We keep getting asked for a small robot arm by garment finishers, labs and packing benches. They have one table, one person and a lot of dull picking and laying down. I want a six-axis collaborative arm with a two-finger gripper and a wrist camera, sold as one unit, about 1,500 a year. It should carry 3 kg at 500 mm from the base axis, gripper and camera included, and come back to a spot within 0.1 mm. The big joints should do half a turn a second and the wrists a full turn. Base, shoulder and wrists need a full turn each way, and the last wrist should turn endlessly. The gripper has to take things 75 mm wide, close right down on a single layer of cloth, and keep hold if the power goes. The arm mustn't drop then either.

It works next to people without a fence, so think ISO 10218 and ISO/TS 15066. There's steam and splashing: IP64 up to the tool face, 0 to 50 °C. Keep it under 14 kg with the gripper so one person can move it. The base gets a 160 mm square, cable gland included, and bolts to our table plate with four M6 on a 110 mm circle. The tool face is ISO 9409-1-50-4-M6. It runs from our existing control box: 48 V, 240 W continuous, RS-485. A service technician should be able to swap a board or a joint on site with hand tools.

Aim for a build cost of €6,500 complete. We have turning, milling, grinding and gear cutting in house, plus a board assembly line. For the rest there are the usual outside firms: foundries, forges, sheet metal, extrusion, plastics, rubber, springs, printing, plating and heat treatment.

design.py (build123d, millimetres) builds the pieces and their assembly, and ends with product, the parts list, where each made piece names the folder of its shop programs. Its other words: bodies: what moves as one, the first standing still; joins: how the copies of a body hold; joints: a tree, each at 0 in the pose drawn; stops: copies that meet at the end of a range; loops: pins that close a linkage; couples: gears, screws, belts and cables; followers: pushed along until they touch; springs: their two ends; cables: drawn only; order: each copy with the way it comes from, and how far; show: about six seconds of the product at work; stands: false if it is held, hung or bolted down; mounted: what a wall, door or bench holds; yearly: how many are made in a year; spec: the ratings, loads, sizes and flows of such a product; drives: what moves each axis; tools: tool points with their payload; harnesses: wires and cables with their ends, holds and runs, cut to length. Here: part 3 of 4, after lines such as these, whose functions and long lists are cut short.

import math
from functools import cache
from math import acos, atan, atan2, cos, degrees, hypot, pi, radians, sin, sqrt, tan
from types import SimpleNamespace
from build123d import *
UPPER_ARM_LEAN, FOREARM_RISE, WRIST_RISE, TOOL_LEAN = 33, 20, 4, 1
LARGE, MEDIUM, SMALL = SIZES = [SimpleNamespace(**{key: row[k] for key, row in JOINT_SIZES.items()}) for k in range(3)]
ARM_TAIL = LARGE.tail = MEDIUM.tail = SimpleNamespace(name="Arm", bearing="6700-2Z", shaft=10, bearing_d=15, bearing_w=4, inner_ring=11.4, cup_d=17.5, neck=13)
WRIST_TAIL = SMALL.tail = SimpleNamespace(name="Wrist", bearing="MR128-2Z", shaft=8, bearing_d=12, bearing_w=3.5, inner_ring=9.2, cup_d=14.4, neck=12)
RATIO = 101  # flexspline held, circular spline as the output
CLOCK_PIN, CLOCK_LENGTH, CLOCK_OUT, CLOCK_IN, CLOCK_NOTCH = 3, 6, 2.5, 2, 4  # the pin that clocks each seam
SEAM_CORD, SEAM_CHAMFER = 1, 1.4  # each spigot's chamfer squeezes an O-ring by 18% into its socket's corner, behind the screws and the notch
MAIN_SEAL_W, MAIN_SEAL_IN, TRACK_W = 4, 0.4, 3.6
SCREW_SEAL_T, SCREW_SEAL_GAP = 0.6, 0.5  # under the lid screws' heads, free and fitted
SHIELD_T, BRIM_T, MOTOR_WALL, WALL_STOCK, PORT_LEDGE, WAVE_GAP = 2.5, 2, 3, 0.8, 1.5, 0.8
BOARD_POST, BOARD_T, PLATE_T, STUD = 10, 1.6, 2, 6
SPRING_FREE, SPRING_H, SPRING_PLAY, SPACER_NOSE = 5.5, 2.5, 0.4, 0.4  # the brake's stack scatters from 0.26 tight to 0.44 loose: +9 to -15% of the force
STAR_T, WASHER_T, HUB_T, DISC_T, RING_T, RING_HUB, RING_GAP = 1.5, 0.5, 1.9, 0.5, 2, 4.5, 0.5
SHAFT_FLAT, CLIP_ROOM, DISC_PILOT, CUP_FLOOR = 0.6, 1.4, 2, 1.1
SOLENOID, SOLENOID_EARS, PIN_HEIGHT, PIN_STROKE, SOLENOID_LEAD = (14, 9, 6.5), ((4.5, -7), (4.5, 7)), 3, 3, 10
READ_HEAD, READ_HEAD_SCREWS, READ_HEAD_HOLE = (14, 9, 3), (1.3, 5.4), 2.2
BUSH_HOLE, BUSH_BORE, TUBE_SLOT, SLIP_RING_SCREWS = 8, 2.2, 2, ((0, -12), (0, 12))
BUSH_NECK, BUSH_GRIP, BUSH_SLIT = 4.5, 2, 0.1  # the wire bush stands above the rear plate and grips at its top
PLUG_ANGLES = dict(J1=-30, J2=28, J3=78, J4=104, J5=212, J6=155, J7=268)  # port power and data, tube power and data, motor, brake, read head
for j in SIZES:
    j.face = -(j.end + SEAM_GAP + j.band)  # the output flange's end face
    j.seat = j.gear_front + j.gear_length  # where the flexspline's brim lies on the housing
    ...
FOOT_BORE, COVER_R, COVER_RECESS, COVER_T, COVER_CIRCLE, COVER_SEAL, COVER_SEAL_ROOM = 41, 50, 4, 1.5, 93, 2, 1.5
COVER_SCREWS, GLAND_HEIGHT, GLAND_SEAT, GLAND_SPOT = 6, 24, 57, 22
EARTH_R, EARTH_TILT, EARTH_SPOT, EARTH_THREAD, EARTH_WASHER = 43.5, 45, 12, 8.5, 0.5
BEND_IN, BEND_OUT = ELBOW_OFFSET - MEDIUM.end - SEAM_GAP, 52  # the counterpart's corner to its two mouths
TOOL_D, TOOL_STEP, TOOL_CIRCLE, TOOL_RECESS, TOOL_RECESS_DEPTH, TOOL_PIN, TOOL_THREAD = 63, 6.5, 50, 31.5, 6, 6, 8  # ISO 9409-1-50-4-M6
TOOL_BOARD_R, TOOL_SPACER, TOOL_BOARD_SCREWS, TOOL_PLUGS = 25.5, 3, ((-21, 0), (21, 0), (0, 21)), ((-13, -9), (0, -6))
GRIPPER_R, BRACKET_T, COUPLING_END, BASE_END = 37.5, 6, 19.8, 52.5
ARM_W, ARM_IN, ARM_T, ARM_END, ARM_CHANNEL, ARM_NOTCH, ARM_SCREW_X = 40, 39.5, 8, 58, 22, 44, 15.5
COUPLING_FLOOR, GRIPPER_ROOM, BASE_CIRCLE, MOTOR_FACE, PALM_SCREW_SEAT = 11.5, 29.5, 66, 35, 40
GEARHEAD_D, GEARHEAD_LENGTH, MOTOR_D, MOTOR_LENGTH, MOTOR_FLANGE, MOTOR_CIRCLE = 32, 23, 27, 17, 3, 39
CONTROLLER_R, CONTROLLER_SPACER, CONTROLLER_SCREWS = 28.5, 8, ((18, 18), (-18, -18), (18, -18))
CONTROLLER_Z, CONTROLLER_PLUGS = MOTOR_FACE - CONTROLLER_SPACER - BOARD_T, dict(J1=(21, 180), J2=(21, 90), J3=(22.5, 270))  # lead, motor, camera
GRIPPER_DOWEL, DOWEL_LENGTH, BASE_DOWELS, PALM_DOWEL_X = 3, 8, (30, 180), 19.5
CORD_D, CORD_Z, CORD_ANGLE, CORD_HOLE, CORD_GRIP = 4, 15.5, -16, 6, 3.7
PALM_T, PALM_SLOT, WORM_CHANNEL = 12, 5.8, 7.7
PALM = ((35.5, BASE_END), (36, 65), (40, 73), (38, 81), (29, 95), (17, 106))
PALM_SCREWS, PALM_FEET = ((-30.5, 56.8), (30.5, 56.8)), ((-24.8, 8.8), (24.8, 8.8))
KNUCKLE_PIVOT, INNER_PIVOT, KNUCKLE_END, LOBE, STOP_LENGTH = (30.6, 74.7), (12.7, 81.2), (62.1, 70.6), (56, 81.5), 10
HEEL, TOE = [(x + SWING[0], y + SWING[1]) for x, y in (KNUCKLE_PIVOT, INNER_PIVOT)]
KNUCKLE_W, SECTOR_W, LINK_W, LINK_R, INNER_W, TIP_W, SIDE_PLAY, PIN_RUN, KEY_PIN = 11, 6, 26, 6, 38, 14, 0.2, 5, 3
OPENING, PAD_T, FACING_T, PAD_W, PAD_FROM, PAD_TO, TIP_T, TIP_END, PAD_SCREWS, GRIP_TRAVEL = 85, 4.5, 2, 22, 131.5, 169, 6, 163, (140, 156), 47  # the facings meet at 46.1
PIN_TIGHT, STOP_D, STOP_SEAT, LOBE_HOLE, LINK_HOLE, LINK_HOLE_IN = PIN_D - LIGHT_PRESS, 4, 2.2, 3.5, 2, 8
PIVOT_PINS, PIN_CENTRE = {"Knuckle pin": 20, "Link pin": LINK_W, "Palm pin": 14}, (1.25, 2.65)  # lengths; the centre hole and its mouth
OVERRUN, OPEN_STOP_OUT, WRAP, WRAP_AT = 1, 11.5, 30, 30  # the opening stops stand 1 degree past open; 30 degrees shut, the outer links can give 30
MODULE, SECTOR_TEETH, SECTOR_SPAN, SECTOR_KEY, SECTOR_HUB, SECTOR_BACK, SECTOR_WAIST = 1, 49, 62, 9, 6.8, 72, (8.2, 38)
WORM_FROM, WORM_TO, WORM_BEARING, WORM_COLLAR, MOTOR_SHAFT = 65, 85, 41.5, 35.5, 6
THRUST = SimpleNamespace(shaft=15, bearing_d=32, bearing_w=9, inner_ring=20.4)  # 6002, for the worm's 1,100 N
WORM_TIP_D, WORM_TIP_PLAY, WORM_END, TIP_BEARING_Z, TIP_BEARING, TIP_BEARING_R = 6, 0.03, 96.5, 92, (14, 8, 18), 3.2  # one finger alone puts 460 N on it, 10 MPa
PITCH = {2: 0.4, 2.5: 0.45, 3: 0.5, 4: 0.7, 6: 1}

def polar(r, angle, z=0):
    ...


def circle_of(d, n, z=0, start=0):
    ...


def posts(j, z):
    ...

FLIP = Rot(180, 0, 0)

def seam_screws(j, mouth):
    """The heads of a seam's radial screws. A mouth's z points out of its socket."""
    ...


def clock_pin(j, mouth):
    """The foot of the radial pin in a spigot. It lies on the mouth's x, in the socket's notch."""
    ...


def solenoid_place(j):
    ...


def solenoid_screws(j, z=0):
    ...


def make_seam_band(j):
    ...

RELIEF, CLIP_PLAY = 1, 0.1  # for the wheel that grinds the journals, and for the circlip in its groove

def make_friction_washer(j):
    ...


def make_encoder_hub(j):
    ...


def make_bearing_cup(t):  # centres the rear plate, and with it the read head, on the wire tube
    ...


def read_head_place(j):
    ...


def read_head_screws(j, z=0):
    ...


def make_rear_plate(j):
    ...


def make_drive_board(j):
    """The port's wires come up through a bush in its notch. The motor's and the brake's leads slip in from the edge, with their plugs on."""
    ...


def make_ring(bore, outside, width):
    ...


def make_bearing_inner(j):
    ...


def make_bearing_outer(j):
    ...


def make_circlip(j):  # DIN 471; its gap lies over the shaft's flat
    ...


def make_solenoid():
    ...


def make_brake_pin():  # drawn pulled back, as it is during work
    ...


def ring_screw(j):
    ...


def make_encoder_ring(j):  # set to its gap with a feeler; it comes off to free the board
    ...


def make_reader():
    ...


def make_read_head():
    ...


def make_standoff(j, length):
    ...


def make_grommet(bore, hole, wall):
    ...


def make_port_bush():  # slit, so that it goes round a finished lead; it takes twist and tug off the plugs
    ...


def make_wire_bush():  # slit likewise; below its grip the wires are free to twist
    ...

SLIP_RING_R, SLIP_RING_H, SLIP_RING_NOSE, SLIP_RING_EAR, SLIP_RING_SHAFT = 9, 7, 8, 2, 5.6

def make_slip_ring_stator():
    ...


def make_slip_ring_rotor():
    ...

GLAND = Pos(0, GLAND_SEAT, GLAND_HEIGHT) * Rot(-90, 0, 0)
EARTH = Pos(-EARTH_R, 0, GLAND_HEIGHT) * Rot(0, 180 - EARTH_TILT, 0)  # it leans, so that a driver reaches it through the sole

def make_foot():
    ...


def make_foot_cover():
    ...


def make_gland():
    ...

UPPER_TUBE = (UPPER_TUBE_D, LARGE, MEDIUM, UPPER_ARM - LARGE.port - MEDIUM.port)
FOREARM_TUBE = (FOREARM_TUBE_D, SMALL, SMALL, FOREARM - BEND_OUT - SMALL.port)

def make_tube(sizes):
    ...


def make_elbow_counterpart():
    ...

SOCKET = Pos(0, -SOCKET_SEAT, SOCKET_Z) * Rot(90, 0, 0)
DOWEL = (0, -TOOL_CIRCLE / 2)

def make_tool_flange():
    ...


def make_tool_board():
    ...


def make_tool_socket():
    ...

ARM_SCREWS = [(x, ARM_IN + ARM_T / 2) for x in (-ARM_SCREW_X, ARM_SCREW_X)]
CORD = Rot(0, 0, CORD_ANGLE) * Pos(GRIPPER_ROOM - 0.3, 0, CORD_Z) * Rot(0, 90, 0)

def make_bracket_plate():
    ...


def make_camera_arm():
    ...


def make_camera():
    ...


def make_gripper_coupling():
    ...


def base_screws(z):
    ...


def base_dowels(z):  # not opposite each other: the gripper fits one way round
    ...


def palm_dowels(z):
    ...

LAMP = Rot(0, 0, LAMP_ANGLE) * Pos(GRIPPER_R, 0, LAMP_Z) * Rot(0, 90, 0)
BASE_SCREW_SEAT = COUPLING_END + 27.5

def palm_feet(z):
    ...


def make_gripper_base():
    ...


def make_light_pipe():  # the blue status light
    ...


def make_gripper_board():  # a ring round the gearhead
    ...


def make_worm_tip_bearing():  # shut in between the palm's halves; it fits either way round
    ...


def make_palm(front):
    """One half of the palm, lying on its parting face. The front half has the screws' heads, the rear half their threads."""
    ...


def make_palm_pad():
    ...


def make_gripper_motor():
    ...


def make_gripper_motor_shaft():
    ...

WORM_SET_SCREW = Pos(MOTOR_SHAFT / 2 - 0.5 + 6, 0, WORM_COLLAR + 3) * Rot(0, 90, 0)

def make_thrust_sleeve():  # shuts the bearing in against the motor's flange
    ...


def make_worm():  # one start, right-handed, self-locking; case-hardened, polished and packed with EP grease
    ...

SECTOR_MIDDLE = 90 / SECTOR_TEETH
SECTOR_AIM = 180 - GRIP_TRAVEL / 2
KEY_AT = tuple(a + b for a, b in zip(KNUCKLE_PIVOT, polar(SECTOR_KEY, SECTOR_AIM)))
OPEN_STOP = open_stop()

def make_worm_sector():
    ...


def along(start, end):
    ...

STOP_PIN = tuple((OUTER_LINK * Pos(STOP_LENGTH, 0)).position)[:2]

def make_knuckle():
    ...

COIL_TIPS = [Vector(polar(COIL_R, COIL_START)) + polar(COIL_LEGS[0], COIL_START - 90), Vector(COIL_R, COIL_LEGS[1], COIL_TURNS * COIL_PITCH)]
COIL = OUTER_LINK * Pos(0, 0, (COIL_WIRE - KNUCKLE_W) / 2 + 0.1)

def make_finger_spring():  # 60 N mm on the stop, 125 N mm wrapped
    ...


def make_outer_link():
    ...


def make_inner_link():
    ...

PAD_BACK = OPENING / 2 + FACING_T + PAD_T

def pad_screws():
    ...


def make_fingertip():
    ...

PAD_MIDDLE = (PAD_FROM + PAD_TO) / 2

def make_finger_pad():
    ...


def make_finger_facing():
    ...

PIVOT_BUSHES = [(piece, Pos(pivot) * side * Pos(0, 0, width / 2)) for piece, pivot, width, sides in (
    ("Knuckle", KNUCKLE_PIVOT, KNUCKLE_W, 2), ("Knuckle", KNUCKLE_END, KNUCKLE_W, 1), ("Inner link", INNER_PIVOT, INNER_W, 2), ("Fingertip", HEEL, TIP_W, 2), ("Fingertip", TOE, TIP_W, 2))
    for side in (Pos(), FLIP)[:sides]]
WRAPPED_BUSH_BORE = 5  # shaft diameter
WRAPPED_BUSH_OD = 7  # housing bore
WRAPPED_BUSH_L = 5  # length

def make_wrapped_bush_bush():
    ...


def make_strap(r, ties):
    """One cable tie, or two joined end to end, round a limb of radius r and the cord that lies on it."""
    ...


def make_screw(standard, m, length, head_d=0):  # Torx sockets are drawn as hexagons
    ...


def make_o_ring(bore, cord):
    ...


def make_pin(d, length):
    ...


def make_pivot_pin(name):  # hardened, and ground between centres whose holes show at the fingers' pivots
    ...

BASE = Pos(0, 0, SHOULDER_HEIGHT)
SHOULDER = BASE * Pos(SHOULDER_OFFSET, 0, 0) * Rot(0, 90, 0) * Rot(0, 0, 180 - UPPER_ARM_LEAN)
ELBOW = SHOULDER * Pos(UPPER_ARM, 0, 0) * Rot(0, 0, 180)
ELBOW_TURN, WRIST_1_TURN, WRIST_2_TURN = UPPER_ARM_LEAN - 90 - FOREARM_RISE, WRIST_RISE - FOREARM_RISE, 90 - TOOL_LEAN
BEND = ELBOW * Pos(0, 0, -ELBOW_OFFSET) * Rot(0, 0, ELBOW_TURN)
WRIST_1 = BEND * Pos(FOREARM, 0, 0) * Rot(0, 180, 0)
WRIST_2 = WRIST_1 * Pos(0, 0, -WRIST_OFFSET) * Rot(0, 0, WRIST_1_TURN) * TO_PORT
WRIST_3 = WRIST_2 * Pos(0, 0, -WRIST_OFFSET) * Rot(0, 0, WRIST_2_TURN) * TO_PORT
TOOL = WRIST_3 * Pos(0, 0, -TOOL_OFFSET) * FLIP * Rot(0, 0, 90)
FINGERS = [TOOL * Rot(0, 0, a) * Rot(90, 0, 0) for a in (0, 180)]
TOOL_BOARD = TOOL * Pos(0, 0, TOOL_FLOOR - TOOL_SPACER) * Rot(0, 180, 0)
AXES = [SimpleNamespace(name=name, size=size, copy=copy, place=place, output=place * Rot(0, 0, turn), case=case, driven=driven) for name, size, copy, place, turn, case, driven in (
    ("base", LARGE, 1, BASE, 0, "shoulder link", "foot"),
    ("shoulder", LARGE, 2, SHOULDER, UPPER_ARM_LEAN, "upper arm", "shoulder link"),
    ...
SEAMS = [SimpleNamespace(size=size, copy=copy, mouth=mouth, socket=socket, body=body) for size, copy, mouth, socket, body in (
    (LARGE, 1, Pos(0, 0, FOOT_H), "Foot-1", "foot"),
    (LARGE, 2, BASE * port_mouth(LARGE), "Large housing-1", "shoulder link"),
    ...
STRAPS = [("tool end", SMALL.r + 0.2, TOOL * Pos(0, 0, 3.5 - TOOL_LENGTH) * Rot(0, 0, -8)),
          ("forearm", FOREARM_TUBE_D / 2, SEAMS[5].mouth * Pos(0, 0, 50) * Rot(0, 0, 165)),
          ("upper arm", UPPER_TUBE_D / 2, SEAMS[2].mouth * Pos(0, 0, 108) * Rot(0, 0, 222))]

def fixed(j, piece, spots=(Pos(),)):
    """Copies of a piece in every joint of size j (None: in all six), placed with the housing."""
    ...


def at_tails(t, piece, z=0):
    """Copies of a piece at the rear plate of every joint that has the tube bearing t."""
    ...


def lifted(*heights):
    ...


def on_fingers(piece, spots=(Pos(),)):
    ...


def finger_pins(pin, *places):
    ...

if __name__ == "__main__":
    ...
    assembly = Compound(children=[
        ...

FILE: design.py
        *fixed(SMALL, make_friction_washer(SMALL), lifted(SMALL.star - WASHER_T, SMALL.star + STAR_T)),  # Small friction washer
        *fixed(SMALL, make_circlip(SMALL), lifted(SMALL.clip)),  # Small brake circlip
        *fixed(SMALL, make_encoder_hub(SMALL), lifted(SMALL.hub)),  # Small encoder hub
        *fixed(SMALL, make_ring(SMALL.shaft + DISC_PILOT, 2 * SMALL.star_r, DISC_T), lifted(SMALL.hub + HUB_T)),  # Small motor encoder disc
        *fixed(SMALL, make_standoff(SMALL, BOARD_POST), posts(SMALL, SMALL.deck)),  # Small board standoff
        *fixed(SMALL, make_drive_board(SMALL), lifted(SMALL.board)),  # Small drive board
        *fixed(SMALL, make_encoder_ring(SMALL)),  # Small output encoder ring
        *fixed(SMALL, make_standoff(SMALL, SMALL.middle_post), posts(SMALL, SMALL.board + BOARD_T)),  # Small plate standoff
        *fixed(SMALL, make_rear_plate(SMALL), lifted(SMALL.plate)),  # Small rear plate
        *fixed(SMALL, make_standoff(SMALL, SMALL.top_post), posts(SMALL, SMALL.plate + PLATE_T)),  # Small lid standoff
        *at_tails(ARM_TAIL, make_bearing_cup(ARM_TAIL)),  # Arm bearing cup
        *at_tails(ARM_TAIL, make_bearing_inner(ARM_TAIL), -CUP_FLOOR - ARM_TAIL.bearing_w),  # Arm tube bearing inner ring
        *at_tails(ARM_TAIL, make_bearing_outer(ARM_TAIL), -CUP_FLOOR - ARM_TAIL.bearing_w),  # Arm tube bearing outer ring
        *at_tails(WRIST_TAIL, make_bearing_cup(WRIST_TAIL)),  # Wrist bearing cup
        *at_tails(WRIST_TAIL, make_bearing_inner(WRIST_TAIL), -CUP_FLOOR - WRIST_TAIL.bearing_w),  # Wrist tube bearing inner ring
        *at_tails(WRIST_TAIL, make_bearing_outer(WRIST_TAIL), -CUP_FLOOR - WRIST_TAIL.bearing_w),  # Wrist tube bearing outer ring
        *[clock_pin(s.size, s.mouth) * make_pin(CLOCK_PIN, CLOCK_LENGTH) for s in SEAMS],  # Clocking pin
        *fixed(None, make_solenoid(), lambda j: [solenoid_place(j)]),  # Brake solenoid
        *fixed(None, make_brake_pin(), lambda j: [solenoid_place(j)]),  # Brake pin
        *fixed(None, make_screw("ISO4762", 2, 5), lambda j: solenoid_screws(j, 1.5)),  # Solenoid screw
        *fixed(None, make_reader(), lambda j: [Pos(0, j.track_r, j.board) * FLIP]),  # Motor encoder reader
        *fixed(None, make_read_head(), lambda j: [Pos(0, 0, j.plate) * read_head_place(j)]),  # Output encoder reader
        *fixed(None, make_screw("ISO4762", 2, 5), lambda j: read_head_screws(j, j.plate + PLATE_T)),  # Reader screw
        *fixed(None, make_screw("ISO4026", 2, 3), lambda j: [ring_screw(j)]),  # Ring set screw
        *fixed(None, make_wire_bush(), lambda j: lifted(j.plate))[:5],  # Wire bush
        *fixed(None, make_port_bush(), lambda j: [Pos(j.notch_r, 0, j.board)]),  # Port bush
        WRIST_3 * Pos(0, 0, SMALL.plate + PLATE_T) * make_slip_ring_stator(),  # Slip ring stator-1
        WRIST_3 * Pos(0, 0, SMALL.plate + PLATE_T) * make_slip_ring_rotor(),  # Slip ring rotor-1
        *[WRIST_3 * Pos(x, y, SMALL.plate + PLATE_T + SLIP_RING_EAR) * make_screw("ISO4762", 2, 4) for x, y in SLIP_RING_SCREWS],  # Slip ring screw
        Pos() * make_foot(),  # Foot-1
        Pos(0, 0, COVER_RECESS - COVER_T) * make_foot_cover(),  # Foot cover-1
        Pos(0, 0, COVER_RECESS + COVER_SEAL_ROOM / 2) * make_o_ring(2 * FOOT_BORE, COVER_SEAL),  # Foot O-ring-1
        *[spot * FLIP * make_screw("ISO7380", 3, 6) for spot in circle_of(COVER_CIRCLE, COVER_SCREWS, COVER_RECESS - COVER_T, 30)],  # Foot cover screw
        GLAND * make_gland(),  # Cable gland-1
        EARTH * make_ring(4.3, 8, EARTH_WASHER),  # Earth washer-1
        EARTH * Pos(0, 0, EARTH_WASHER) * make_screw("ISO4762", 4, 8),  # Earth screw-1
        SEAMS[2].mouth * make_tube(UPPER_TUBE),  # Upper arm tube-1
        BEND * make_elbow_counterpart(),  # Elbow counterpart-1
        SEAMS[5].mouth * make_tube(FOREARM_TUBE),  # Forearm tube-1
        TOOL * make_tool_flange(),  # Tool flange-1
        TOOL * SOCKET * make_tool_socket(),  # Tool socket-1
        TOOL_BOARD * make_tool_board(),  # Tool board-1
        *[TOOL_BOARD * Pos(x, y, -TOOL_SPACER) * make_ring(2.7, 5, TOOL_SPACER) for x, y in TOOL_BOARD_SCREWS],  # Tool board spacer
        *[TOOL_BOARD * Pos(x, y, BOARD_T) * make_screw("ISO4762", 2.5, 10) for x, y in TOOL_BOARD_SCREWS],  # Tool board screw
        TOOL * Pos(*DOWEL, -6) * make_pin(TOOL_PIN, 16),  # Tool dowel-1
        TOOL * make_bracket_plate(),  # Bracket plate-1
        TOOL * make_camera_arm(),  # Camera arm-1
        *[TOOL * Pos(x, y) * FLIP * make_screw("ISO10642", 3, 12) for x, y in ARM_SCREWS],  # Camera arm screw
        TOOL * Pos(0, 0, ARM_END) * make_camera(),  # Camera-1
        *[TOOL * Pos(x, y, ARM_END + 1.2) * make_screw("ISO4762", 2, 5) for x, y in ARM_SCREWS],  # Camera screw
        TOOL * make_gripper_coupling(),  # Gripper coupling-1
        *[TOOL * spot * make_screw("ISO4762", 6, 18) for spot in circle_of(TOOL_CIRCLE, 4, COUPLING_FLOOR, 45)],  # Coupling screw
        TOOL * CORD * make_grommet(CORD_GRIP, CORD_HOLE, GRIPPER_R - GRIPPER_ROOM + 0.3),  # Cord grommet-1
        TOOL * make_gripper_base(),  # Gripper base-1
        *[TOOL * spot * make_pin(GRIPPER_DOWEL, DOWEL_LENGTH) for spot in base_dowels(COUPLING_END - DOWEL_LENGTH / 2) + palm_dowels(BASE_END - DOWEL_LENGTH / 2)],  # Gripper dowel
        TOOL * LAMP * make_light_pipe(),  # Light pipe-1
        TOOL * Pos(0, 0, CONTROLLER_Z) * make_gripper_board(),  # Gripper board-1
        *[TOOL * Pos(x, y, CONTROLLER_Z + BOARD_T) * make_ring(2.7, 5, CONTROLLER_SPACER) for x, y in CONTROLLER_SCREWS],  # Gripper board spacer
        *[TOOL * Pos(x, y, CONTROLLER_Z) * FLIP * make_screw("ISO4762", 2.5, 16) for x, y in CONTROLLER_SCREWS],  # Gripper board screw
        *[TOOL * spot * make_screw("ISO4762", 4, 35) for spot in base_screws(BASE_SCREW_SEAT)],  # Gripper base screw
        TOOL * Pos(0, 0, MOTOR_FACE) * make_gripper_motor(),  # Gripper motor-1
        TOOL * Pos(0, 0, MOTOR_FACE) * make_gripper_motor_shaft(),  # Gripper motor shaft-1
        *[TOOL * spot * FLIP * make_screw("ISO4762", 3, 8) for spot in circle_of(MOTOR_CIRCLE, 4, MOTOR_FACE - MOTOR_FLANGE, 45)],  # Gripper motor screw
        TOOL * make_worm(),  # Worm-1
        TOOL * WORM_SET_SCREW * make_screw("ISO4026", 3, 6),  # Worm set screw-1
        TOOL * Pos(0, 0, WORM_BEARING) * make_bearing_inner(THRUST),  # Worm bearing inner ring-1
        TOOL * Pos(0, 0, WORM_BEARING) * make_bearing_outer(THRUST),  # Worm bearing outer ring-1
        TOOL * make_thrust_sleeve(),  # Thrust sleeve-1
        FINGERS[0] * Pos(0, TIP_BEARING_Z) * make_worm_tip_bearing(),  # Worm tip bearing-1
        FINGERS[0] * make_palm(front=False),  # Rear palm-1
        FINGERS[1] * make_palm(front=True),  # Front palm-1
        *[FINGERS[1] * Pos(x, y, PALM_T - 1.5) * make_screw("ISO4762", 3, 20) for x, y in PALM_SCREWS],  # Palm screw
        *[TOOL * spot * FLIP * make_screw("ISO4762", 3, 20) for spot in palm_feet(PALM_SCREW_SEAT)],  # Palm foot screw
        TOOL * Pos(0, 0, PALM[-1][1]) * make_palm_pad(),  # Palm pad-1
        *[side * Pos(KNUCKLE_PIVOT) * Rot(0, 0, SECTOR_AIM) * over * Rot(0, 0, -SECTOR_MIDDLE) * make_worm_sector() for side, over in zip(FINGERS, (Pos(), FLIP))],  # Worm sector
        *on_fingers(make_knuckle()),  # Knuckle
        *on_fingers(make_outer_link(), [along(KNUCKLE_END, HEEL)]),  # Outer link
        *on_fingers(make_inner_link(), [along(INNER_PIVOT, TOE)]),  # Inner link
        *on_fingers(make_fingertip()),  # Fingertip
        *on_fingers(make_finger_pad(), [Pos(PAD_BACK - PAD_T, PAD_MIDDLE) * Rot(0, 90, 0)]),  # Finger pad

        *on_fingers(make_finger_facing(), [Pos(OPENING / 2, PAD_MIDDLE) * Rot(0, 90, 0)]),  # Finger facing
        *on_fingers(make_screw("ISO10642", 3, 10), pad_screws()),  # Pad screw
        *on_fingers(make_wrapped_bush_bush(), [spot * Pos(0, 0, -WRAPPED_BUSH_L) for piece, spot in PIVOT_BUSHES]),  # Pivot bush
        *finger_pins(make_pivot_pin("Knuckle pin"), KNUCKLE_PIVOT),  # Knuckle pin
        *finger_pins(make_pin(KEY_PIN, 10), KEY_AT),  # Sector pin
        *finger_pins(make_pivot_pin("Link pin"), KNUCKLE_END, HEEL, TOE),  # Link pin
        *finger_pins(make_pin(STOP_D, LINK_W), STOP_PIN),  # Finger stop pin
        *finger_pins(make_pin(STOP_D, 20), OPEN_STOP),  # Opening stop pin
        *on_fingers(make_finger_spring(), [COIL]),  # Finger spring
        *on_fingers(make_pivot_pin("Palm pin"), [Pos(*INNER_PIVOT, z) for z in (INNER_W / 2 - PIVOT_PINS["Palm pin"], -INNER_W / 2)]),  # Palm pin
        *[s.mouth * make_seam_band(LARGE) for s in SEAMS if s.size is LARGE],  # Large seam band
        *[s.mouth * make_seam_band(MEDIUM) for s in SEAMS if s.size is MEDIUM],  # Medium seam band
        *[s.mouth * make_seam_band(SMALL) for s in SEAMS if s.size is SMALL],  # Small seam band
        STRAPS[0][2] * make_strap(STRAPS[0][1], ties=2),  # Wrist strap-1
        STRAPS[1][2] * make_strap(STRAPS[1][1], ties=2),  # Forearm strap-1
        STRAPS[2][2] * make_strap(STRAPS[2][1], ties=1),  # Upper arm strap-1
    ])


# ================================================================ the product
pieces, bodies, joins, joints, couples, drives, order, harnesses = {}, {"foot": []}, [], [], [], [], [], []
GREY, BLUE, BRIGHT, BLACK = "#858c88 paint", "#a9cfe6 plastic", "aluminium", "black anodised"


def at(place, *point):
    return [round(v, 3) for v in (place * Pos(*point)).position]


def way(place, *direction):
    return [round(v, 6) for v in (place * Pos(*direction)).position - place.position]


def made(name, material, finish, **more):
    pieces[name] = dict(folder=name.lower().replace(" ", "_"), material=material, finish=finish, **more)


def bought(name, what, material=None, finish=None, grams=None, **more):
    pieces[name] = {k: v for k, v in dict(bought=what, material=material, finish=finish, grams=grams, **more).items() if v is not None}


def thread(male, m, start, end, pitch=None):
    return {"male": male, "d": m, "pitch": pitch or PITCH[m], "from": list(start), "to": list(end)}


def copies(name, count, lot=1):
    return [f"{name}-{(lot - 1) * count + k + 1}" for k in range(count)]


def put(what, place=None, direction=(0, 0, 1), travel=60, **more):
    return {"put": [what] if isinstance(what, str) else what, **({"from": way(place, *direction), "travel": travel} if place else {}), **more}


def group(name, *steps):
    return {"group": name, "steps": list(steps)}


def carry(body, *what):
    bodies.setdefault(body, []).extend(what)


# ---------------------------------------------------------------- pieces
for k, j in enumerate(SIZES):
    n = j.name + " "
    made(n + "housing", "aluminium A356", GREY)
    made(n + "lid", "PP", BLUE)
    made(n + "lid gasket", "foam", "black rubber")
    made(n + "seam band", "rubber NBR", "black rubber")
    made(n + "wear ring", "PTFE", "grey plastic")
    made(n + "output flange", "stainless steel 420", "bright steel")
    made(n + "wire tube", "stainless steel 304", "bright steel")
    made(n + "rotor shaft", "alloy steel 42CrMo4", "bright steel")
    made(n + "brake wheel", "stainless steel 420", "bright steel")
    made(n + "brake spacer", "stainless steel 303", "bright steel")
    made(n + "friction washer", "phosphor bronze", "bronze")
    made(n + "rear plate", "aluminium 5052-H32", BRIGHT)
    made(n + "drive board", "FR4", "green plastic")
    for name in ("front shield", "encoder hub"):
        made(n + name, "aluminium 6061-T6", BRIGHT)
    gear = f"strain wave reducer, hat unit size {j.gear_size} with crossed roller bearing, input bore ground to N6, 100 to 1, {j.rated} N m"
    bought(n + "flexspline", gear, "alloy steel", "bright steel", (55, 42, 28)[k])
    bought(n + "circular spline", gear, "alloy steel", "grey steel", (62, 42, 27)[k])
    bought(n + "wave generator", gear, "alloy steel", "bright steel", (55, 35, 18)[k])
    bought(n + "crossed roller outer ring", gear, "bearing steel", "grey steel", (200, 125, 68)[k])
    bought(n + "crossed roller inner ring", gear, "bearing steel", "bright steel", (225, 145, 90)[k],
           threads=[thread(False, j.gear_m, at(p), at(p, 0, 0, 2 * j.gear_m)) for p in circle_of(j.output_circle, j.gear_n, j.gear_front + j.spline_w)])
    motor = f"frameless torque motor {j.motor_d} x {j.stack}, bore {j.rotor_bore}, 48 V, {j.motor_nm} N m at {j.amps} A"
    bought(n + "stator", motor, "electrical steel", "grey steel", (135, 77, 66)[k])
    bought(n + "windings", motor, "copper", "copper", (50, 33, 18)[k])
    bought(n + "rotor", motor, "steel", "nickel", (60, 35, 28)[k])
    bought(n + "rotor bearing inner ring", f"BEARING {j.bearing}")
    bought(n + "rotor bearing outer ring", f"BEARING {j.bearing}")
    for name in ("output seal", "motor seal"):
        bought(n + name, f"shaft seal {j.shaft} x {j.seal_d} x {j.seal_w}, NBR, {name}", "rubber NBR", "black rubber", 2)
    # Wave washers are drawn as plain rings of their fitted height
    bought(n + "bearing wave washer", f"wave washer for a {j.bearing_d} bore, free height 1.6, fitted {WAVE_GAP}", "spring steel", "blackened steel", 0.5, flexible=True)
    bought(n + "brake wave spring", f"crest-to-crest wave spring with shim ends {j.spring_d} x {j.shaft + SPRING_PLAY}, free height {SPRING_FREE}, {j.brake_spring} N at {SPRING_H}",
           "stainless spring steel", "bright steel", (2.4, 1.4, 0.9)[k])
    bought(n + "brake circlip", f"shaft circlip DIN 471 {j.shaft} x {j.clip_t}, groove {j.clip_groove} x {j.clip_t + CLIP_PLAY:g}", "spring steel", "blackened steel", (1.3, 0.7, 0.5)[k])
    bought(n + "main seal", f"slim rotary shaft seal {j.track_d} x {j.mouth_d} x {MAIN_SEAL_W} with dust lip, NBR 75 Shore, greased between the lips", "rubber NBR", "black rubber", (10, 8, 6)[k])
    bought(n + "seam O-ring", f"ORING {j.spigot - 2 * SEAM_CORD}x{SEAM_CORD} NBR 50 Shore, greased", "rubber NBR", "black rubber", 0.2)
    bought(n + "lid sealing washer", f"sealing washer {j.post_m} x {2 * j.post_m:g} x {SCREW_SEAL_T}, NBR 90 Shore with a fabric ply, captive on its screw", "rubber NBR", "black rubber", 0.02)
    bought(n + "wire liner", f"flanged nylon bush with a barb, for a {j.tube_bore} hole", "PA6", "white plastic", 0.1)
    bought(n + "motor encoder disc", f"reflective optical encoder disc {2 * j.star_r} x {j.shaft + DISC_PILOT}", "stainless steel", "chrome", (3, 1.9, 1.2)[k])
    bought(n + "output encoder ring", f"magnetic absolute encoder ring {2 * j.ring_r:g} x {j.tube_d}, two tracks, on a hub", "steel", "blackened steel", (27, 15, 9)[k],
           threads=[thread(False, 2, at(ring_screw(j), 0, 0, (j.tail.cup_d - j.tube_d - 3) / 2), at(ring_screw(j), 0, 0, -3))])
    for name, length in (("board", BOARD_POST), ("plate", j.middle_post), ("lid", j.top_post)):
        bought(f"{n}{name} standoff", f"hexagon standoff M{j.post_m} x {length}, male and female", "brass", "nickel", length / 6,
               threads=[thread(True, j.post_m, (0, 0, 0), (0, 0, -STUD)), thread(False, j.post_m, (0, 0, length), (0, 0, max(0.8, length - 7)))])
    bought(n + "lid screw", f"ISO7380 M{j.post_m}x{j.lid_screw}", finish="stainless steel")
    bought(n + "seam screw", f"countersunk Torx screw DIN 965 M{j.seam_m} x {j.seam_length}, class 8.8", "steel", "zinc steel", (1.1, 0.5, 0.5)[k],
           threads=[thread(True, j.seam_m, (0, 0, (j.seam_m - j.seam_head) / 2), (0, 0, -j.seam_length))])
    bought(n + "gear screw", f"ISO4762 M{j.gear_m}x{j.gear_screw}")
    bought(n + "output screw", f"ISO4762 M{j.gear_m}x{j.output_screw}")
for t, grams in ((ARM_TAIL, (0.6, 1.3)), (WRIST_TAIL, (0.3, 0.7))):
    made(t.name + " bearing cup", "aluminium 6061-T6", BRIGHT)
    for ring, mass in zip(("inner", "outer"), grams):
        bought(f"{t.name} tube bearing {ring} ring", f"ball bearing {t.bearing}, {t.shaft} x {t.bearing_d} x {t.bearing_w}", "bearing steel", "bright steel", mass)

made("Foot cover", "aluminium 5052-H32", BRIGHT)
made("Elbow counterpart", "aluminium A356", GREY)
made("Tool board", "FR4", "green plastic")
made("Gripper board", "FR4", "green plastic")
made("Worm", "case-hardening steel 16MnCr5", "bright steel")
made("Worm sector", "phosphor bronze", "bronze")
made("Worm tip bearing", "phosphor bronze", "bronze")
made("Finger spring", "stainless spring steel 301", "bright steel")
made("Knuckle", "aluminium 7075-T6", "#77736c anodised")
for name in ("Foot", "Upper arm tube", "Forearm tube", "Tool flange", "Bracket plate", "Camera arm", "Thrust sleeve", "Finger pad"):
    made(name, "aluminium 6061-T6", BRIGHT)
for name in ("Gripper coupling", "Gripper base", "Front palm", "Rear palm", "Outer link", "Inner link", "Fingertip"):
    made(name, "aluminium 6061-T6", BLACK)
made("Finger facing", "silicone", "dark grey rubber")
made("Palm pad", "silicone", "light grey rubber")
solenoid = "pull solenoid 48 V 2 W with spring-loaded locking pin, 0.3 N, stroke 3"
bought("Brake solenoid", solenoid, "steel", "zinc steel", 7)
bought("Brake pin", solenoid, "hardened steel", "bright steel", 1)
bought("Motor encoder reader", "reflective optical encoder chip, three channels, 3.3 V", "plastic", "black plastic", 0.1)
bought("Output encoder reader", "magnetic absolute encoder read head, 18 bit, SPI, 3.3 V", "plastic", "black plastic", 1,
       threads=[thread(False, 2, (x, 0, 0), (x, 0, -READ_HEAD[2] - 0.5)) for x in READ_HEAD_SCREWS])
bought("Wire bush", f"slit rubber sleeve grommet, bore {BUSH_BORE}, for a {BUSH_HOLE} hole", "rubber", "black rubber", 0.3)
bought("Port bush", f"slit rubber grommet, bore {BUSH_BORE}, for a {BUSH_HOLE} hole in a {BOARD_T} panel", "rubber", "black rubber", 0.2)
bought("Cord grommet", f"rubber strain relief grommet, bore {CORD_GRIP}, for a {CORD_HOLE} hole", "rubber", "black rubber", 0.3)
slip_ring = "slip ring, 4 ways, 48 V 2 A, with leads"
bought("Slip ring stator", slip_ring, "plastic", "black plastic", 5)
bought("Slip ring rotor", slip_ring, "brass", "gold", 2)
bought("Tool socket", "M8 panel socket, 8 pins, with its cap", "brass", "nickel", 6, threads=[thread(True, 8, (0, 0, 0), (0, 0, -5), 0.5)])
bought("Camera", "USB board camera 5 V 1 W with M12 lens", "plastic", "black plastic", 14)
gear_motor = f"brushless gear motor 24 V 30 W, 0.6 N m: outer-rotor motor {MOTOR_D} x {MOTOR_LENGTH} with Hall sensors, two-stage planetary gearhead {GEARHEAD_D} x {GEARHEAD_LENGTH}, 28 to 1"
bought("Gripper motor", gear_motor, "steel", "blackened steel", 135)
bought("Gripper motor shaft", gear_motor, "steel", "bright steel", 5)
for name in ("Wrist strap", "Forearm strap", "Upper arm strap"):
    bought(name, "cable tie 4.8 x 300" if name == "Upper arm strap" else "cable tie 4.8 x 150, two joined end to end", "PA6", "black plastic", 1.5)
for name, what in {"Solenoid screw": "ISO4762 M2x5", "Reader screw": "ISO4762 M2x5", "Ring set screw": "ISO4026 M2x3", "Slip ring screw": "ISO4762 M2x4", "Camera screw": "ISO4762 M2x5", "Foot cover screw": "ISO7380 M3x6", "Cable gland": "GLAND M12",
                   "Tool board screw": "ISO4762 M2.5x10", "Tool dowel": "ISO2338 6x16", "Camera arm screw": "ISO10642 M3x12", "Coupling screw": "ISO4762 M6x18",
                   "Gripper base screw": "ISO4762 M4x35", "Gripper motor screw": "ISO4762 M3x8", "Worm set screw": "ISO4026 M3x6", "Worm bearing inner ring": "BEARING 6002",
                   "Worm bearing outer ring": "BEARING 6002", "Palm screw": "ISO4762 M3x20", "Palm foot screw": "ISO4762 M3x20", "Pad screw": "ISO10642 M3x10",
                   "Finger stop pin": "ISO2338 4x26", "Clocking pin": "ISO2338 3x6", "Gripper dowel": "ISO2338 3x8", "Gripper board screw": "ISO4762 M2.5x16"}.items():
    bought(name, what, finish="stainless steel" if name in ("Palm screw", "Pad screw", "Finger stop pin") else None)
bought("Opening stop pin", "hardened dowel pin 4 m6 x 20, steel, ISO 8734", "hardened steel", "bright steel", 2)
bought("Sector pin", "hardened dowel pin 3 m6 x 10, steel, ISO 8734", "hardened steel", "bright steel", 0.6)
for name in PIVOT_PINS:
    made(name, "stainless steel 420", "bright steel")
bought("Pivot bush", f"wrapped composite bush {WRAPPED_BUSH_BORE} x {WRAPPED_BUSH_OD} x {WRAPPED_BUSH_L}", "mild steel strip with sintered bronze and PTFE lining", "tin-plated steel", 0.71)
bought("Earth washer", "serrated lock washer DIN 6798 A 4.3", "stainless steel", "bright steel", 0.1)  # drawn as a plain ring
bought("Light pipe", "press-in light pipe 3 x 9.5", "PC", "clear blue plastic", 0.1)
bought("Gripper board spacer", "spacer sleeve 2.7 x 5 x 8", "brass", "nickel", 0.9)
bought("Foot O-ring", f"ORING {2 * FOOT_BORE}x{COVER_SEAL} NBR 50 Shore", "rubber NBR", "black rubber", 1)
bought("Tool board spacer", "spacer sleeve 2.7 x 5 x 3", "brass", "nickel", 0.3)
for name, piece in pieces.items():
    if name.endswith(("screw", "standoff")):
        piece["bought"] += " with " + ("weak " if name.endswith("lid screw") else "strong " if name.endswith("board standoff") else "medium " if name.endswith("standoff") else "sealing " if name.endswith("seam screw") else "") + "thread lock"
bought("Earth screw", "ISO4762 M4x8", finish="stainless steel")

# ---------------------------------------------------------------- the ten seams
SPIGOTS = [*copies("Large output flange", 2), *["Upper arm tube-1"] * 2, "Medium output flange-1", *["Forearm tube-1"] * 2, *copies("Small output flange", 3)]
for s, spigot, pin in zip(SEAMS, SPIGOTS, copies("Clocking pin", len(SEAMS))):
    band, screws = f"{s.size.name} seam band-{s.copy}", copies(f"{s.size.name} seam screw", s.size.seam_n, s.copy)
    ring = f"{s.size.name} seam O-ring-{s.copy}"
    carry(s.body, band, ring, pin, *screws)
    joins.append([band, s.socket, "press"])  # a closed ring: it waits on the limb, is pulled over the screws and holds by its own stretch
    joins.append([pin, spigot, "press"])
    s.sealing = put(ring, s.mouth, travel=20)
    s.pinning = put(pin, clock_pin(s.size, s.mouth), travel=15)
    s.closing = [put(screw, head, travel=15) for screw, head in zip(screws, seam_screws(s.size, s.mouth))] + [put(band, in_place="opened")]

# ---------------------------------------------------------------- the six joints: bodies, drives, and how each is built on the bench
# Each range lies about the controller's zero, the arm stretched level, less the angle at which the axis stands. The third wrist is endless.
# The elbow is rated 360 each way too, but at 160 the first wrist's housing reaches the shoulder's: its range ends there
RANGES = {name: [-travel - stands, travel - stands] for name, travel, stands in (
    ("base", 360, 0), ("shoulder", 360, -90 - UPPER_ARM_LEAN), ("elbow", 160, 180 + ELBOW_TURN), ("wrist 1", 360, 90 + WRIST_1_TURN), ("wrist 2", 360, WRIST_2_TURN))}
OUT = (0, 0, -1)
for number, a in enumerate(AXES, 1):
    j, place = a.size, a.place
    one = lambda name: f"{j.name} {name}-{a.copy}"
    some = lambda name, count: copies(f"{j.name} {name}", count, a.copy)
    rotor, pin, inverted = a.name + " rotor", a.name + " brake pin", j is LARGE  # the large joints stand on their outputs
    inner, outer = some("rotor bearing inner ring", 2), some("rotor bearing outer ring", 2)
    cup, tail_inner, tail_outer = [f"{j.tail.name} {name}-{(number - 1) % 3 + 1}" for name in ("bearing cup", "tube bearing inner ring", "tube bearing outer ring")]
    washers, seam = some("friction washer", 2), SEAMS[SPIGOTS.index(one("output flange"))]
    coil, plunger, coil_screws = f"Brake solenoid-{number}", f"Brake pin-{number}", copies("Solenoid screw", 2, number)
    reader, a.read_head, head_screws = f"Motor encoder reader-{number}", f"Output encoder reader-{number}", copies("Reader screw", 2, number)
    carry(a.driven, *map(one, ("wear ring", "output flange", "wire tube", "wire liner", "output seal", "circular spline", "crossed roller inner ring", "output encoder ring")),
          *some("output screw", j.gear_n), f"Ring set screw-{number}", tail_inner)
    carry(a.case, *map(one, ("housing", "lid", "lid gasket", "crossed roller outer ring", "flexspline", "front shield", "main seal", "motor seal", "stator", "windings", "bearing wave washer", "drive board", "rear plate")),
          *some("gear screw", j.gear_n), *outer, cup, tail_outer, coil, *coil_screws, reader, a.read_head, *head_screws, *[c for name in ("lid screw", "lid sealing washer", "board standoff", "plate standoff", "lid standoff") for c in some(name, 3)])
    carry(rotor, *map(one, ("rotor shaft", "rotor", "wave generator", "brake spacer", "brake wave spring", "brake circlip", "encoder hub", "motor encoder disc")), *inner, *washers)
    carry(a.name + " brake wheel", one("brake wheel"))
    carry(pin, plunger)
    joins += [[one(first), one(second), how] for first, second, how in (
        ("stator", "housing", "glue"), ("rotor", "rotor shaft", "glue"), ("wave generator", "rotor shaft", "press"), ("front shield", "housing", "press"), ("motor seal", "front shield", "press"),
        ("main seal", "housing", "press"), ("output seal", "output flange", "press"), ("wire tube", "output flange", "press"), ("wire liner", "wire tube", "press"), ("encoder hub", "rotor shaft", "press"),
        ("motor encoder disc", "encoder hub", "glue"), ("lid gasket", "housing", "glue"), ("brake circlip", "rotor shaft", "snap"))]
    joins += [[ring, one("rotor shaft"), "press"] for ring in inner] + [[outer[0], one("front shield"), "glue"], [reader, one("drive board"), "solder"]]
    a.port_bush = f"Port bush-{number}"
    carry(a.case, a.port_bush)
    joins += [[cup, one("rear plate"), "press"], [tail_outer, cup, "press"], [a.port_bush, one("drive board"), "snap"]]
    axis = dict(type="hinge", at=at(place, 0, 0, j.ring_front + 5), axis=way(place, 0, 0, 1))
    joints += [dict(axis, name=a.name, on=a.driven if inverted else a.case, moves=a.case if inverted else a.driven, **({"range": RANGES[a.name]} if a.name in RANGES else {})),
               dict(axis, name=rotor, on=a.case, moves=rotor),
               dict(axis, name=a.name + " brake slip", on=rotor, moves=a.name + " brake wheel", at=at(place, 0, 0, j.star + STAR_T / 2), holds_by=[washers[0], one("brake wheel")]),
               dict(name=pin, type="slide", on=a.case, moves=pin, at=at(place * solenoid_place(j), 5, 0, PIN_HEIGHT), axis=way(place * solenoid_place(j), -1, 0, 0), range=[0, PIN_STROKE], holds_by=[coil, plunger])]
    couples.append(dict(follows=rotor, drive=a.name, ratio=-RATIO if inverted else RATIO, between=[one("wave generator"), one("circular spline")], unit=True))
    drives.append(dict(joint=a.name, by=[one("stator"), one("rotor")], rated=j.rated, peak=j.peak, speed=j.speed, brake=True))
    if a.name == "wrist 3":
        carry(a.case, "Slip ring stator-1", *copies("Slip ring screw", 2))
        carry(a.driven, "Slip ring rotor-1")
        centre = [put(["Slip ring stator-1", "Slip ring rotor-1"], place), put(copies("Slip ring screw", 2), place)]
    else:
        carry(a.case, f"Wire bush-{number}")
        joins.append([f"Wire bush-{number}", cup, "snap"])
        centre = [put(f"Wire bush-{number}", place)]
    a.bench = group(
        a.name + " joint", put(one("housing")), put([one("stator"), one("windings")], place, OUT, 80), put(one("bearing wave washer"), place, OUT, 80),
        group(rotor, put(one("rotor shaft")), put(one("rotor"), place), put([inner[1], outer[1]], place), put([inner[0], outer[0]], place, OUT)), put("@" + rotor, place, OUT, 90),
        group(a.name + " shield", put(one("front shield")), put(one("motor seal"), place)), put(f"@{a.name} shield", place, OUT),
        put([one(name) for name in ("flexspline", "circular spline", "crossed roller outer ring", "crossed roller inner ring")], place, OUT), put(some("gear screw", j.gear_n), place, OUT),
        put(one("wave generator"), place, OUT),  # pressed on in view, with the shaft's tail on the anvil
        put(one("main seal"), place, OUT),
        group(a.name + " flange", put(one("output flange")), put(one("output seal"), place), put(one("wire tube"), place), put(one("wire liner"), place, OUT)),
        put(f"@{a.name} flange", place, OUT, 110), put(some("output screw", j.gear_n), place, OUT),
        put(one("wear ring"), place, OUT), seam.pinning,
        *[put(part, place) for part in (one("brake spacer"), one("brake wave spring"), washers[0], one("brake wheel"), washers[1], one("brake circlip"), one("encoder hub"), one("motor encoder disc"))],
        put([coil, plunger], place), put(coil_screws, place), put(some("board standoff", 3), place),
        group(a.name + " board", put(one("drive board")), put(reader, place, OUT)), put(f"@{a.name} board", place),
        put(one("output encoder ring"), place), put(f"Ring set screw-{number}", place * ring_screw(j), travel=10), put(some("plate standoff", 3), place),
        group(a.name + " plate", put(one("rear plate")), put(cup, place, OUT), put([tail_inner, tail_outer], place, OUT), put(a.read_head, place, OUT), put(head_screws, place)),
        put(f"@{a.name} plate", place), put(some("lid standoff", 3), place), *centre, *[s.sealing for s in SEAMS if s.socket == one("housing")])
    a.closing = [put(a.port_bush, place), put(one("lid gasket"), place), put(one("lid"), place), put(some("lid sealing washer", 3), place), put(some("lid screw", 3), place)]
    a.board, a.windings, a.coil, a.bush = one("drive board"), one("windings"), coil, f"Wire bush-{number}"

# ---------------------------------------------------------------- tool end and gripper
carry("upper arm", "Upper arm tube-1", "Upper arm strap-1")
carry("forearm", "Elbow counterpart-1", "Forearm tube-1", "Forearm strap-1")
carry("tool end", "Wrist strap-1")
carry("tool end", *[c for name, count in {
    "Tool flange": 1, "Tool socket": 1, "Tool board": 1, "Tool board spacer": 3, "Tool board screw": 3, "Tool dowel": 1, "Bracket plate": 1, "Camera arm": 1, "Camera arm screw": 2, "Camera": 1,
    "Camera screw": 2, "Gripper coupling": 1, "Coupling screw": 4, "Cord grommet": 1, "Gripper base": 1, "Gripper base screw": 4, "Gripper motor": 1, "Gripper motor screw": 4, "Worm bearing outer ring": 1, "Thrust sleeve": 1,
    "Worm tip bearing": 1, "Rear palm": 1, "Front palm": 1, "Palm screw": 2, "Palm foot screw": 4, "Palm pad": 1, "Knuckle pin": 2, "Palm pin": 4, "Opening stop pin": 2,
    "Gripper dowel": 4, "Light pipe": 1, "Gripper board": 1, "Gripper board spacer": 3, "Gripper board screw": 3}.items() for c in copies(name, count)])
carry("worm", "Worm-1", "Worm set screw-1", "Worm bearing inner ring-1", "Gripper motor shaft-1")
# The straps are ratchet ties, and the tool dowel is only a transition fit (m6 in H7) that the coupling shuts in
joins += [["Wrist strap-1", "Small seam band-5", "tie"], ["Forearm strap-1", "Forearm tube-1", "tie"], ["Upper arm strap-1", "Upper arm tube-1", "tie"], ["Tool dowel-1", "Tool flange-1", "press"],
          ["Cord grommet-1", "Gripper coupling-1", "snap"], ["Worm bearing inner ring-1", "Worm-1", "glue"], ["Palm pad-1", "Rear palm-1", "glue"],
          *[[pin, "Rear palm-1", "press"] for pin in ("Knuckle pin-1", "Knuckle pin-2", "Palm pin-1", "Palm pin-4")], *[[pin, "Front palm-1", "press"] for pin in ("Palm pin-2", "Palm pin-3")],
          *[[pin, "Rear palm-1", "press"] for pin in copies("Opening stop pin", 2) + copies("Gripper dowel", 2, 2)], *[[pin, "Gripper coupling-1", "press"] for pin in copies("Gripper dowel", 2)],
          ["Light pipe-1", "Gripper base-1", "press"]]
loops, stops, springs, followers, finger_steps, knuckle_steps, FRONT = [], [], [], [], [], [], (0, 1, 0)
for k, (side, place) in enumerate(zip(("right", "left"), FINGERS), 1):
    end_pin, heel_pin, toe_pin, stop_pin = *copies("Link pin", 3, k), f"Finger stop pin-{k}"
    carry(side + " knuckle", f"Knuckle-{k}", f"Worm sector-{k}", f"Sector pin-{k}", f"Finger spring-{k}")
    carry(side + " outer link", f"Outer link-{k}", stop_pin, end_pin, heel_pin)
    carry(side + " inner link", f"Inner link-{k}", toe_pin)
    carry(side + " fingertip", f"Fingertip-{k}", f"Finger pad-{k}", f"Finger facing-{k}", *copies("Pad screw", 2, k))
    joins += [[f"Sector pin-{k}", f"Knuckle-{k}", "press"], [f"Sector pin-{k}", f"Worm sector-{k}", "press"], [toe_pin, f"Inner link-{k}", "press"],
              *[[pin, f"Outer link-{k}", "press"] for pin in (end_pin, heel_pin, stop_pin)], [f"Finger facing-{k}", f"Finger pad-{k}", "glue"]]
    bushes = [(piece, bush, spot) for (piece, spot), bush in zip(PIVOT_BUSHES, copies("Pivot bush", len(PIVOT_BUSHES), k))]
    bushing = lambda name: [put(bush, place * spot, travel=15) for piece, bush, spot in bushes if piece == name]
    for piece, bush, spot in bushes:
        carry(f"{side} {piece.lower()}", bush)
        joins.append([bush, f"{piece}-{k}", "press"])
    joins += [[bush, f"Worm sector-{k}", "press"] for piece, bush, spot in bushes[:2]]
    hinge = lambda point: dict(at=at(place, *point), axis=way(place, 0, 0, 1))
    joints += [dict(hinge(KNUCKLE_PIVOT), name=side + " knuckle", type="hinge", on="tool end", moves=side + " knuckle"),
               dict(hinge(INNER_PIVOT), name=side + " inner link", type="hinge", on="tool end", moves=side + " inner link"),
               dict(hinge(KNUCKLE_END), name=side + " wrap", type="hinge", on=side + " knuckle", moves=side + " outer link", range=[-WRAP, 0], after={"grip": WRAP_AT * SECTOR_TEETH}),
               dict(hinge(HEEL), name=side + " fingertip", type="hinge", on=side + " outer link", moves=side + " fingertip")]
    stops += [dict(joint=side + " wrap", at=0, between=[stop_pin, f"Knuckle-{k}"]), dict(joint="grip", at=-OVERRUN * SECTOR_TEETH, between=[f"Worm sector-{k}", f"Opening stop pin-{k}"])]
    followers.append(dict(joint=side + " wrap", between=[stop_pin, f"Knuckle-{k}"], toward=1))
    springs.append({"copy": f"Finger spring-{k}", "from": [side + " knuckle", at(place * COIL, *COIL_TIPS[1])], "to": [side + " outer link", at(place * COIL, *COIL_TIPS[0])]})
    couples.append(dict(follows=side + " knuckle", drive="grip", ratio=1 / SECTOR_TEETH, between=[f"Worm sector-{k}", "Worm-1"]))
    loops.append(dict(hinge(TOE), between=[side + " fingertip", side + " inner link"]))
    knuckle_steps += [group(side + " knuckle", put(f"Knuckle-{k}"), put(f"Worm sector-{k}", place, (-1, 0, 0)), *bushing("Knuckle"), put(f"Sector pin-{k}", place)), put(f"@{side} knuckle", TOOL, FRONT)]
    finger_steps += [group(side + " inner link", put(f"Inner link-{k}"), *bushing("Inner link")),
                     put(f"@{side} inner link", place, (0.66, 0.75, 0)), put(f"Palm pin-{2 * k - 1}", place), put(f"Palm pin-{2 * k}", place, OUT),
                     put(f"Finger spring-{k}", place, OUT), put(f"Outer link-{k}", place, (1, 0, 0)), put([end_pin, stop_pin], place),
                     group(side + " fingertip", put(f"Fingertip-{k}"), *bushing("Fingertip"), put(f"Finger pad-{k}", place, (-1, 0, 0)), put(copies("Pad screw", 2, k), place, (1, 0, 0)), put(f"Finger facing-{k}", place, (-1, 0, 0))),
                     put(f"@{side} fingertip", TOOL), put([heel_pin, toe_pin], place)]
joints.append(dict(name="grip", type="hinge", on="tool end", moves="worm", at=at(TOOL, 0, 0, WORM_BEARING), axis=way(TOOL, 0, 0, 1), range=[-OVERRUN * SECTOR_TEETH, GRIP_TRAVEL * SECTOR_TEETH]))
drives.append(dict(joint="grip", by=["Gripper motor-1", "Gripper motor shaft-1"], rated=0.6, peak=1.4, speed=2250))

# ---------------------------------------------------------------- order: from the foot outward; the lids go on once the wires are plugged
base, shoulder, elbow, wrist_1, wrist_2, wrist_3 = AXES
order += [
    put("Foot-1"), put("Cable gland-1", GLAND), put("Earth washer-1", EARTH), put("Earth screw-1", EARTH), SEAMS[0].sealing,
    base.bench, put("@base joint", BASE), *SEAMS[0].closing,
    shoulder.bench, put("@shoulder joint", SHOULDER), *SEAMS[1].closing,
    group("upper tube", put("Upper arm tube-1"), SEAMS[2].pinning, SEAMS[3].pinning), put("@upper tube", SEAMS[2].mouth), *SEAMS[2].closing,
    elbow.bench, put("@elbow joint", SEAMS[2].mouth), *SEAMS[3].closing,
    group("counterpart", put("Elbow counterpart-1"), SEAMS[4].sealing, SEAMS[5].sealing), put("@counterpart", ELBOW, OUT), *SEAMS[4].closing,
    group("forearm tube", put("Forearm tube-1"), SEAMS[5].pinning, SEAMS[6].pinning), put("@forearm tube", SEAMS[5].mouth), *SEAMS[5].closing,
    wrist_1.bench, put("@wrist 1 joint", SEAMS[5].mouth), *SEAMS[6].closing,
    wrist_2.bench, put("@wrist 2 joint", WRIST_1, OUT), *SEAMS[7].closing,
    wrist_3.bench, put("@wrist 3 joint", WRIST_2, OUT), *SEAMS[8].closing,
    group("tool end", put("Tool flange-1"), put("Tool socket-1", TOOL * SOCKET), put(copies("Tool board spacer", 3), TOOL, OUT), put("Tool board-1", TOOL, OUT), put(copies("Tool board screw", 3), TOOL, OUT), SEAMS[9].sealing),
    put("@tool end", TOOL), *SEAMS[9].closing,
    *[step for a in AXES for step in a.closing], put("Foot O-ring-1", BASE, OUT), put("Foot cover-1", BASE, OUT), put(copies("Foot cover screw", COVER_SCREWS), BASE, OUT),
    put("Tool dowel-1", TOOL),
    group("camera bracket", put("Bracket plate-1"), put("Camera arm-1", TOOL), put(copies("Camera arm screw", 2), TOOL, OUT)), put("@camera bracket", TOOL),
    group("coupling", put("Gripper coupling-1"), put(copies("Gripper dowel", 2), TOOL), put("Cord grommet-1", TOOL * CORD)), put("@coupling", TOOL, travel=80), put(copies("Coupling screw", 4), TOOL),
    group("gripper",
          put("Rear palm-1"), put(copies("Gripper dowel", 2, 2), TOOL, OUT), put(copies("Knuckle pin", 2) + copies("Opening stop pin", 2), TOOL, FRONT),
          *knuckle_steps, put("Worm tip bearing-1", TOOL, FRONT), put("Front palm-1", TOOL, FRONT), put(copies("Palm screw", 2), TOOL, FRONT),
          put("Gripper base-1", TOOL, OUT), put(copies("Palm foot screw", 4), TOOL, OUT), put("Light pipe-1", TOOL * LAMP),
          group("worm drive", put("Worm-1"), put(["Worm bearing inner ring-1", "Worm bearing outer ring-1"], TOOL), put("Thrust sleeve-1", TOOL, OUT),
                put(["Gripper motor-1", "Gripper motor shaft-1"], TOOL, OUT), put("Worm set screw-1", TOOL * WORM_SET_SCREW)),
          put("@worm drive", TOOL, OUT, 70, lead=pi * MODULE, at=at(TOOL)), put(copies("Gripper motor screw", 4), TOOL, OUT),
          put(copies("Gripper board spacer", 3), TOOL, OUT), put("Gripper board-1", TOOL, OUT), put(copies("Gripper board screw", 3), TOOL, OUT), put("Palm pad-1", TOOL), *finger_steps),
    put("@gripper", TOOL), put(copies("Gripper base screw", 4), TOOL), put("Camera-1", TOOL, FRONT), put(copies("Camera screw", 2), TOOL),
    *[put(name + " strap-1", in_place="tied") for name in ("Wrist", "Forearm", "Upper arm")]]

# ---------------------------------------------------------------- wiring
# 48 V and the bus run from board to board. Where they cross an axis they twist along its wire tube; the third wrist has a slip ring.
# A joint gets the wires in its tube on the bench, untwisted at the middle of its range. Their plugs pass the neighbour's port and notch,
# and are plugged under its lid, so that a joint comes off as a unit.
# A bush grips them on each side of the joint. Where it turns 360 each way, each pole is two fine wires, crimped together within the contact's range:
# AWG24 bears that twist on 105 of length and has 117 along the shoulder's axis; AWG26 bears it on 91 and has 92 at a wrist, with 25 more up to the far bush.
# With the slit bush out, the plugs pass the rear plate, the encoder ring and the board, so that a board is changed with every contact in its housing.
# Only the wire tube and the rear wall are too narrow for a plug: those housings go on once, on the bench, before the joint's test run.
# The bus pair is twisted from end to end, also where it runs beside the power wires
FREE_LENGTHS = {
    "Base cable": (109, 31, 62, 19, 180, 50, 55), "Base to shoulder": (37, 30, 140, 50, 55), "Upper arm": (37, 30, 220, 35, 28), "Forearm": (35, 45, 330, 33, 26),
    "Wrist 1 to wrist 2": (31, 37, 120, 33, 26), "Wrist 2 to wrist 3": (31, 37, 120, 33, 26), "Slip ring feed": (22,), "Tool feed": (150,), "Tool socket": (26,),
    "Gripper lead": (8, 6, 84), "Gripper motor": (38,), "Camera": (100,),
    **{f"{a.name.capitalize()} {load}": (small if a.size is SMALL else other,) for a in AXES for load, small, other in (("motor", 50, 55), ("brake", 33, 36), ("encoder", 17, 20))}}
MARKED = "by marker sleeves; port and tube sockets have the same pin order"


def harness(name, after, ends, runs, wires, **more):
    """Each run is given as its start, the points it is led along, and its end."""
    cover = lambda run: {"cover": "twisted"} if run[-1].endswith(("bus", "controller", "camera")) else {"cover": "ties"} if (run[0], run[-1]) == ("in port bush", "out port bush") else {}
    runs = [{"via": [run[0], length, *run[1:]], **cover(run)} for run, length in zip(runs, FREE_LENGTHS[name])]
    harnesses.append(dict(name=name, after=after, ends=ends, runs=runs, wires=wires, **more))


def socket_of(a, ref, **more):
    return {"board": a.board, "ref": ref, **more}


def leads(copy, place, pitch):
    return {"on": copy, "by": "lead", "at": at(place), "out": way(place, 0, 0, 1), "row": way(place, 0, 1, 0), "pitch": pitch}


def plug(copy, kind, place, **more):
    return {"on": copy, "by": kind, "at": at(place), "out": way(place, 0, 0, 1), "row": way(place, 0, 1, 0), **more}


def over(a, ref, z, inward=0, aside=0):
    return at(a.place, *polar(a.size.plug_r - inward, PLUG_ANGLES[ref] + aside, z))


def port_side(a, tag, **words):
    """From a board's two port plugs, down through the bush in its notch and out of the side port."""
    j, x, bush = a.size, a.size.notch_r, tag + " port bush"
    return SimpleNamespace(
        ends={tag + " power": socket_of(a, "J1", keyed=MARKED, **words), tag + " bus": socket_of(a, "J2", keyed=MARKED, **words)}, hold=bush,
        holds={bush: {"by": a.port_bush, "after": a.port_bush, "at": at(a.place, x, 0, j.board + BOARD_T / 2), "along": way(a.place, 0, 0, 1)}},
        runs=[[bush, over(a, "J1", j.board + 22, 0, 15), tag + " power"], [bush, over(a, "J2", j.board + 14, 0, -14), tag + " bus"]],
        way=[at(a.place, *p) for p in ((x, 0, j.deck), (x + 2, 0, 2), (j.port - j.band, 0, 0))])


def tube_side(a, tag):
    """From a board's two tube plugs, over the rear plate, through its bush and out of the output flange."""
    j, bush, words = a.size, tag + " bush", dict(keyed=MARKED, fitted_in_place=True)
    top = j.plate + PLATE_T + BUSH_NECK
    return SimpleNamespace(
        ends={tag + " power": socket_of(a, "J3", **words), tag + " bus": socket_of(a, "J4", **words)}, hold=bush,
        holds={bush: {"by": a.bush, "at": at(a.place, 0, 0, top - BUSH_GRIP / 2), "along": way(a.place, 0, 0, 1)}},
        runs=[[bush, over(a, ref, max(j.boss + 2, top + 3), j.plug_r / 2), tag + kind] for ref, kind in (("J3", " power"), ("J4", " bus"))],
        way=[at(a.place, 0, 0, j.board), at(a.place, 0, 0, j.face + 5)])


def chain_wires(gauge, amps, start=("in power.1", "in power.2", "in bus.1", "in bus.2"), end=("out power.1", "out power.2", "out bus.1", "out bus.2"), plus="+48V", ways=1):
    """ways: how many wires share each pole's current."""
    kinds = (f"{gauge} PTFE flex red", f"{gauge} PTFE flex black", "AWG28 PTFE flex white", "AWG28 PTFE flex black")
    wires = [list(wire) for wire in zip((plus, "GND", "BUS_A", "BUS_B"), start, end, kinds, (amps / ways, amps / ways, 0.05, 0.05))]
    return wires[:2] * ways + wires[2:]


def pins(end, first=1, count=4):
    return [f"{end}.{first + k}" for k in range(count)]


# The base cable is 6 m long, and its plug is at the control box; only its first length is drawn
# In the foot its earth core and the screen's drain end on the earth screw, and the other cores are spliced to the base joint's fine wires.
side = tube_side(base, "out")
BASE_CORES = (("+48V", "red", "0.75 mm2", 5), ("GND", "black", "0.75 mm2", 5), ("BUS_A", "white", "0.08 mm2", 0.05), ("BUS_B", "black", "0.08 mm2", 0.05), ("PE", "green-yellow", "0.75 mm2", 0))
harness("Base cable", "@base joint",
        {"control box": {"by": "open", "at": [0, 170, 3.4], "out": [0, -1, 0]}, "strip": {"by": "strip", "at": at(GLAND, 0, 0, -24), "along": way(GLAND, *OUT)},
         "splice": {"by": "splice", "at": at(GLAND, 0, 0, -42), "along": way(GLAND, *OUT)},
         "earth": {"on": "Earth screw-1", "by": "ring M4", "at": at(EARTH, 0, 0, EARTH_WASHER), "out": way(EARTH, -1, 0, 0), "row": way(EARTH, 0, 0, 1)}, **side.ends},
        [["control box", "gland"], ["gland", "strip"], ["strip", [-16, 14, 38], "earth"], ["strip", "splice"], ["splice", [0, 0, 40], *side.way[::-1], side.hold], *side.runs],
        [[net, f"strip.{k}", "earth.1" if net == "PE" else f"splice.{k}", f"{size} PTFE {colour}", amps] for k, (net, colour, size, amps) in enumerate(BASE_CORES, 1)] + chain_wires("AWG24", 5, pins("splice"), ways=2),
        holds={"gland": {"by": "Cable gland-1", "at": at(GLAND, 0, 0, 7), "along": way(GLAND, *OUT)}, **side.holds},
        cables=[{"kind": "5x0.75 screened cable", "d": 6.5, "from": "control box", "to": "strip",
                 "cores": [[net, str(k), str(k), f"{colour} {size}", amps] for k, (net, colour, size, amps) in enumerate(BASE_CORES, 1)]}])
for name, after, first, second, between, gauge, ways, amps in (
        ("Base to shoulder", shoulder.bush, port_side(base, "in", after="@shoulder joint"), tube_side(shoulder, "out"), [], "AWG24", 2, 5),
        ("Upper arm", "@elbow joint", port_side(shoulder, "in"), port_side(elbow, "out"), [], "AWG20", 1, 5),
        ("Forearm", elbow.bush, tube_side(elbow, "in"), port_side(wrist_1, "out", after="@wrist 1 joint"), [at(BEND, 12, 0, 12), at(BEND, BEND_OUT, 0, 0)], "AWG22", 1, 5),
        ("Wrist 1 to wrist 2", wrist_1.bush, tube_side(wrist_1, "in"), port_side(wrist_2, "out", after="@wrist 2 joint"), [], "AWG26", 2, 3.8),
        ("Wrist 2 to wrist 3", wrist_2.bush, tube_side(wrist_2, "in"), port_side(wrist_3, "out", after="@wrist 3 joint"), [], "AWG26", 2, 2.4)):
    harness(name, after, first.ends | second.ends, [*first.runs, [first.hold, *first.way, *between, *second.way[::-1], second.hold], *second.runs],
            chain_wires(gauge, amps, ways=ways), holds=first.holds | second.holds)

slip_ring_leads = WRIST_3 * Rot(0, 0, PLUG_ANGLES["J4"]) * Pos(SLIP_RING_R, 0, SMALL.plate + PLATE_T + 5) * Rot(0, 90, 0)
harness("Slip ring feed", "Slip ring screw-2", {"board": socket_of(wrist_3, "J4"), "slip ring": leads("Slip ring stator-1", slip_ring_leads, 1)},
        [["board", "slip ring"]], chain_wires("AWG26", 0.4, pins("board", 3, 2) + pins("board", 1, 2), pins("slip ring"), "AUX_48V"))
harness("Tool feed", "@wrist 3 joint", {"slip ring": leads("Slip ring rotor-1", WRIST_3 * Pos(0, 0, SMALL.plate + PLATE_T - SLIP_RING_NOSE) * FLIP, 1), "board": {"board": "Tool board-1", "ref": "J1", "fitted_in_place": True}},
        [["slip ring", at(WRIST_3, 0, 0, SMALL.face + 2), *[at(TOOL_BOARD, *polar(r, angle, 12)) for r, angle in ((9, 0), (15, 50), (16, 110), (16, 165))], "board"]], chain_wires("AWG26", 0.4, pins("slip ring"), pins("board")))
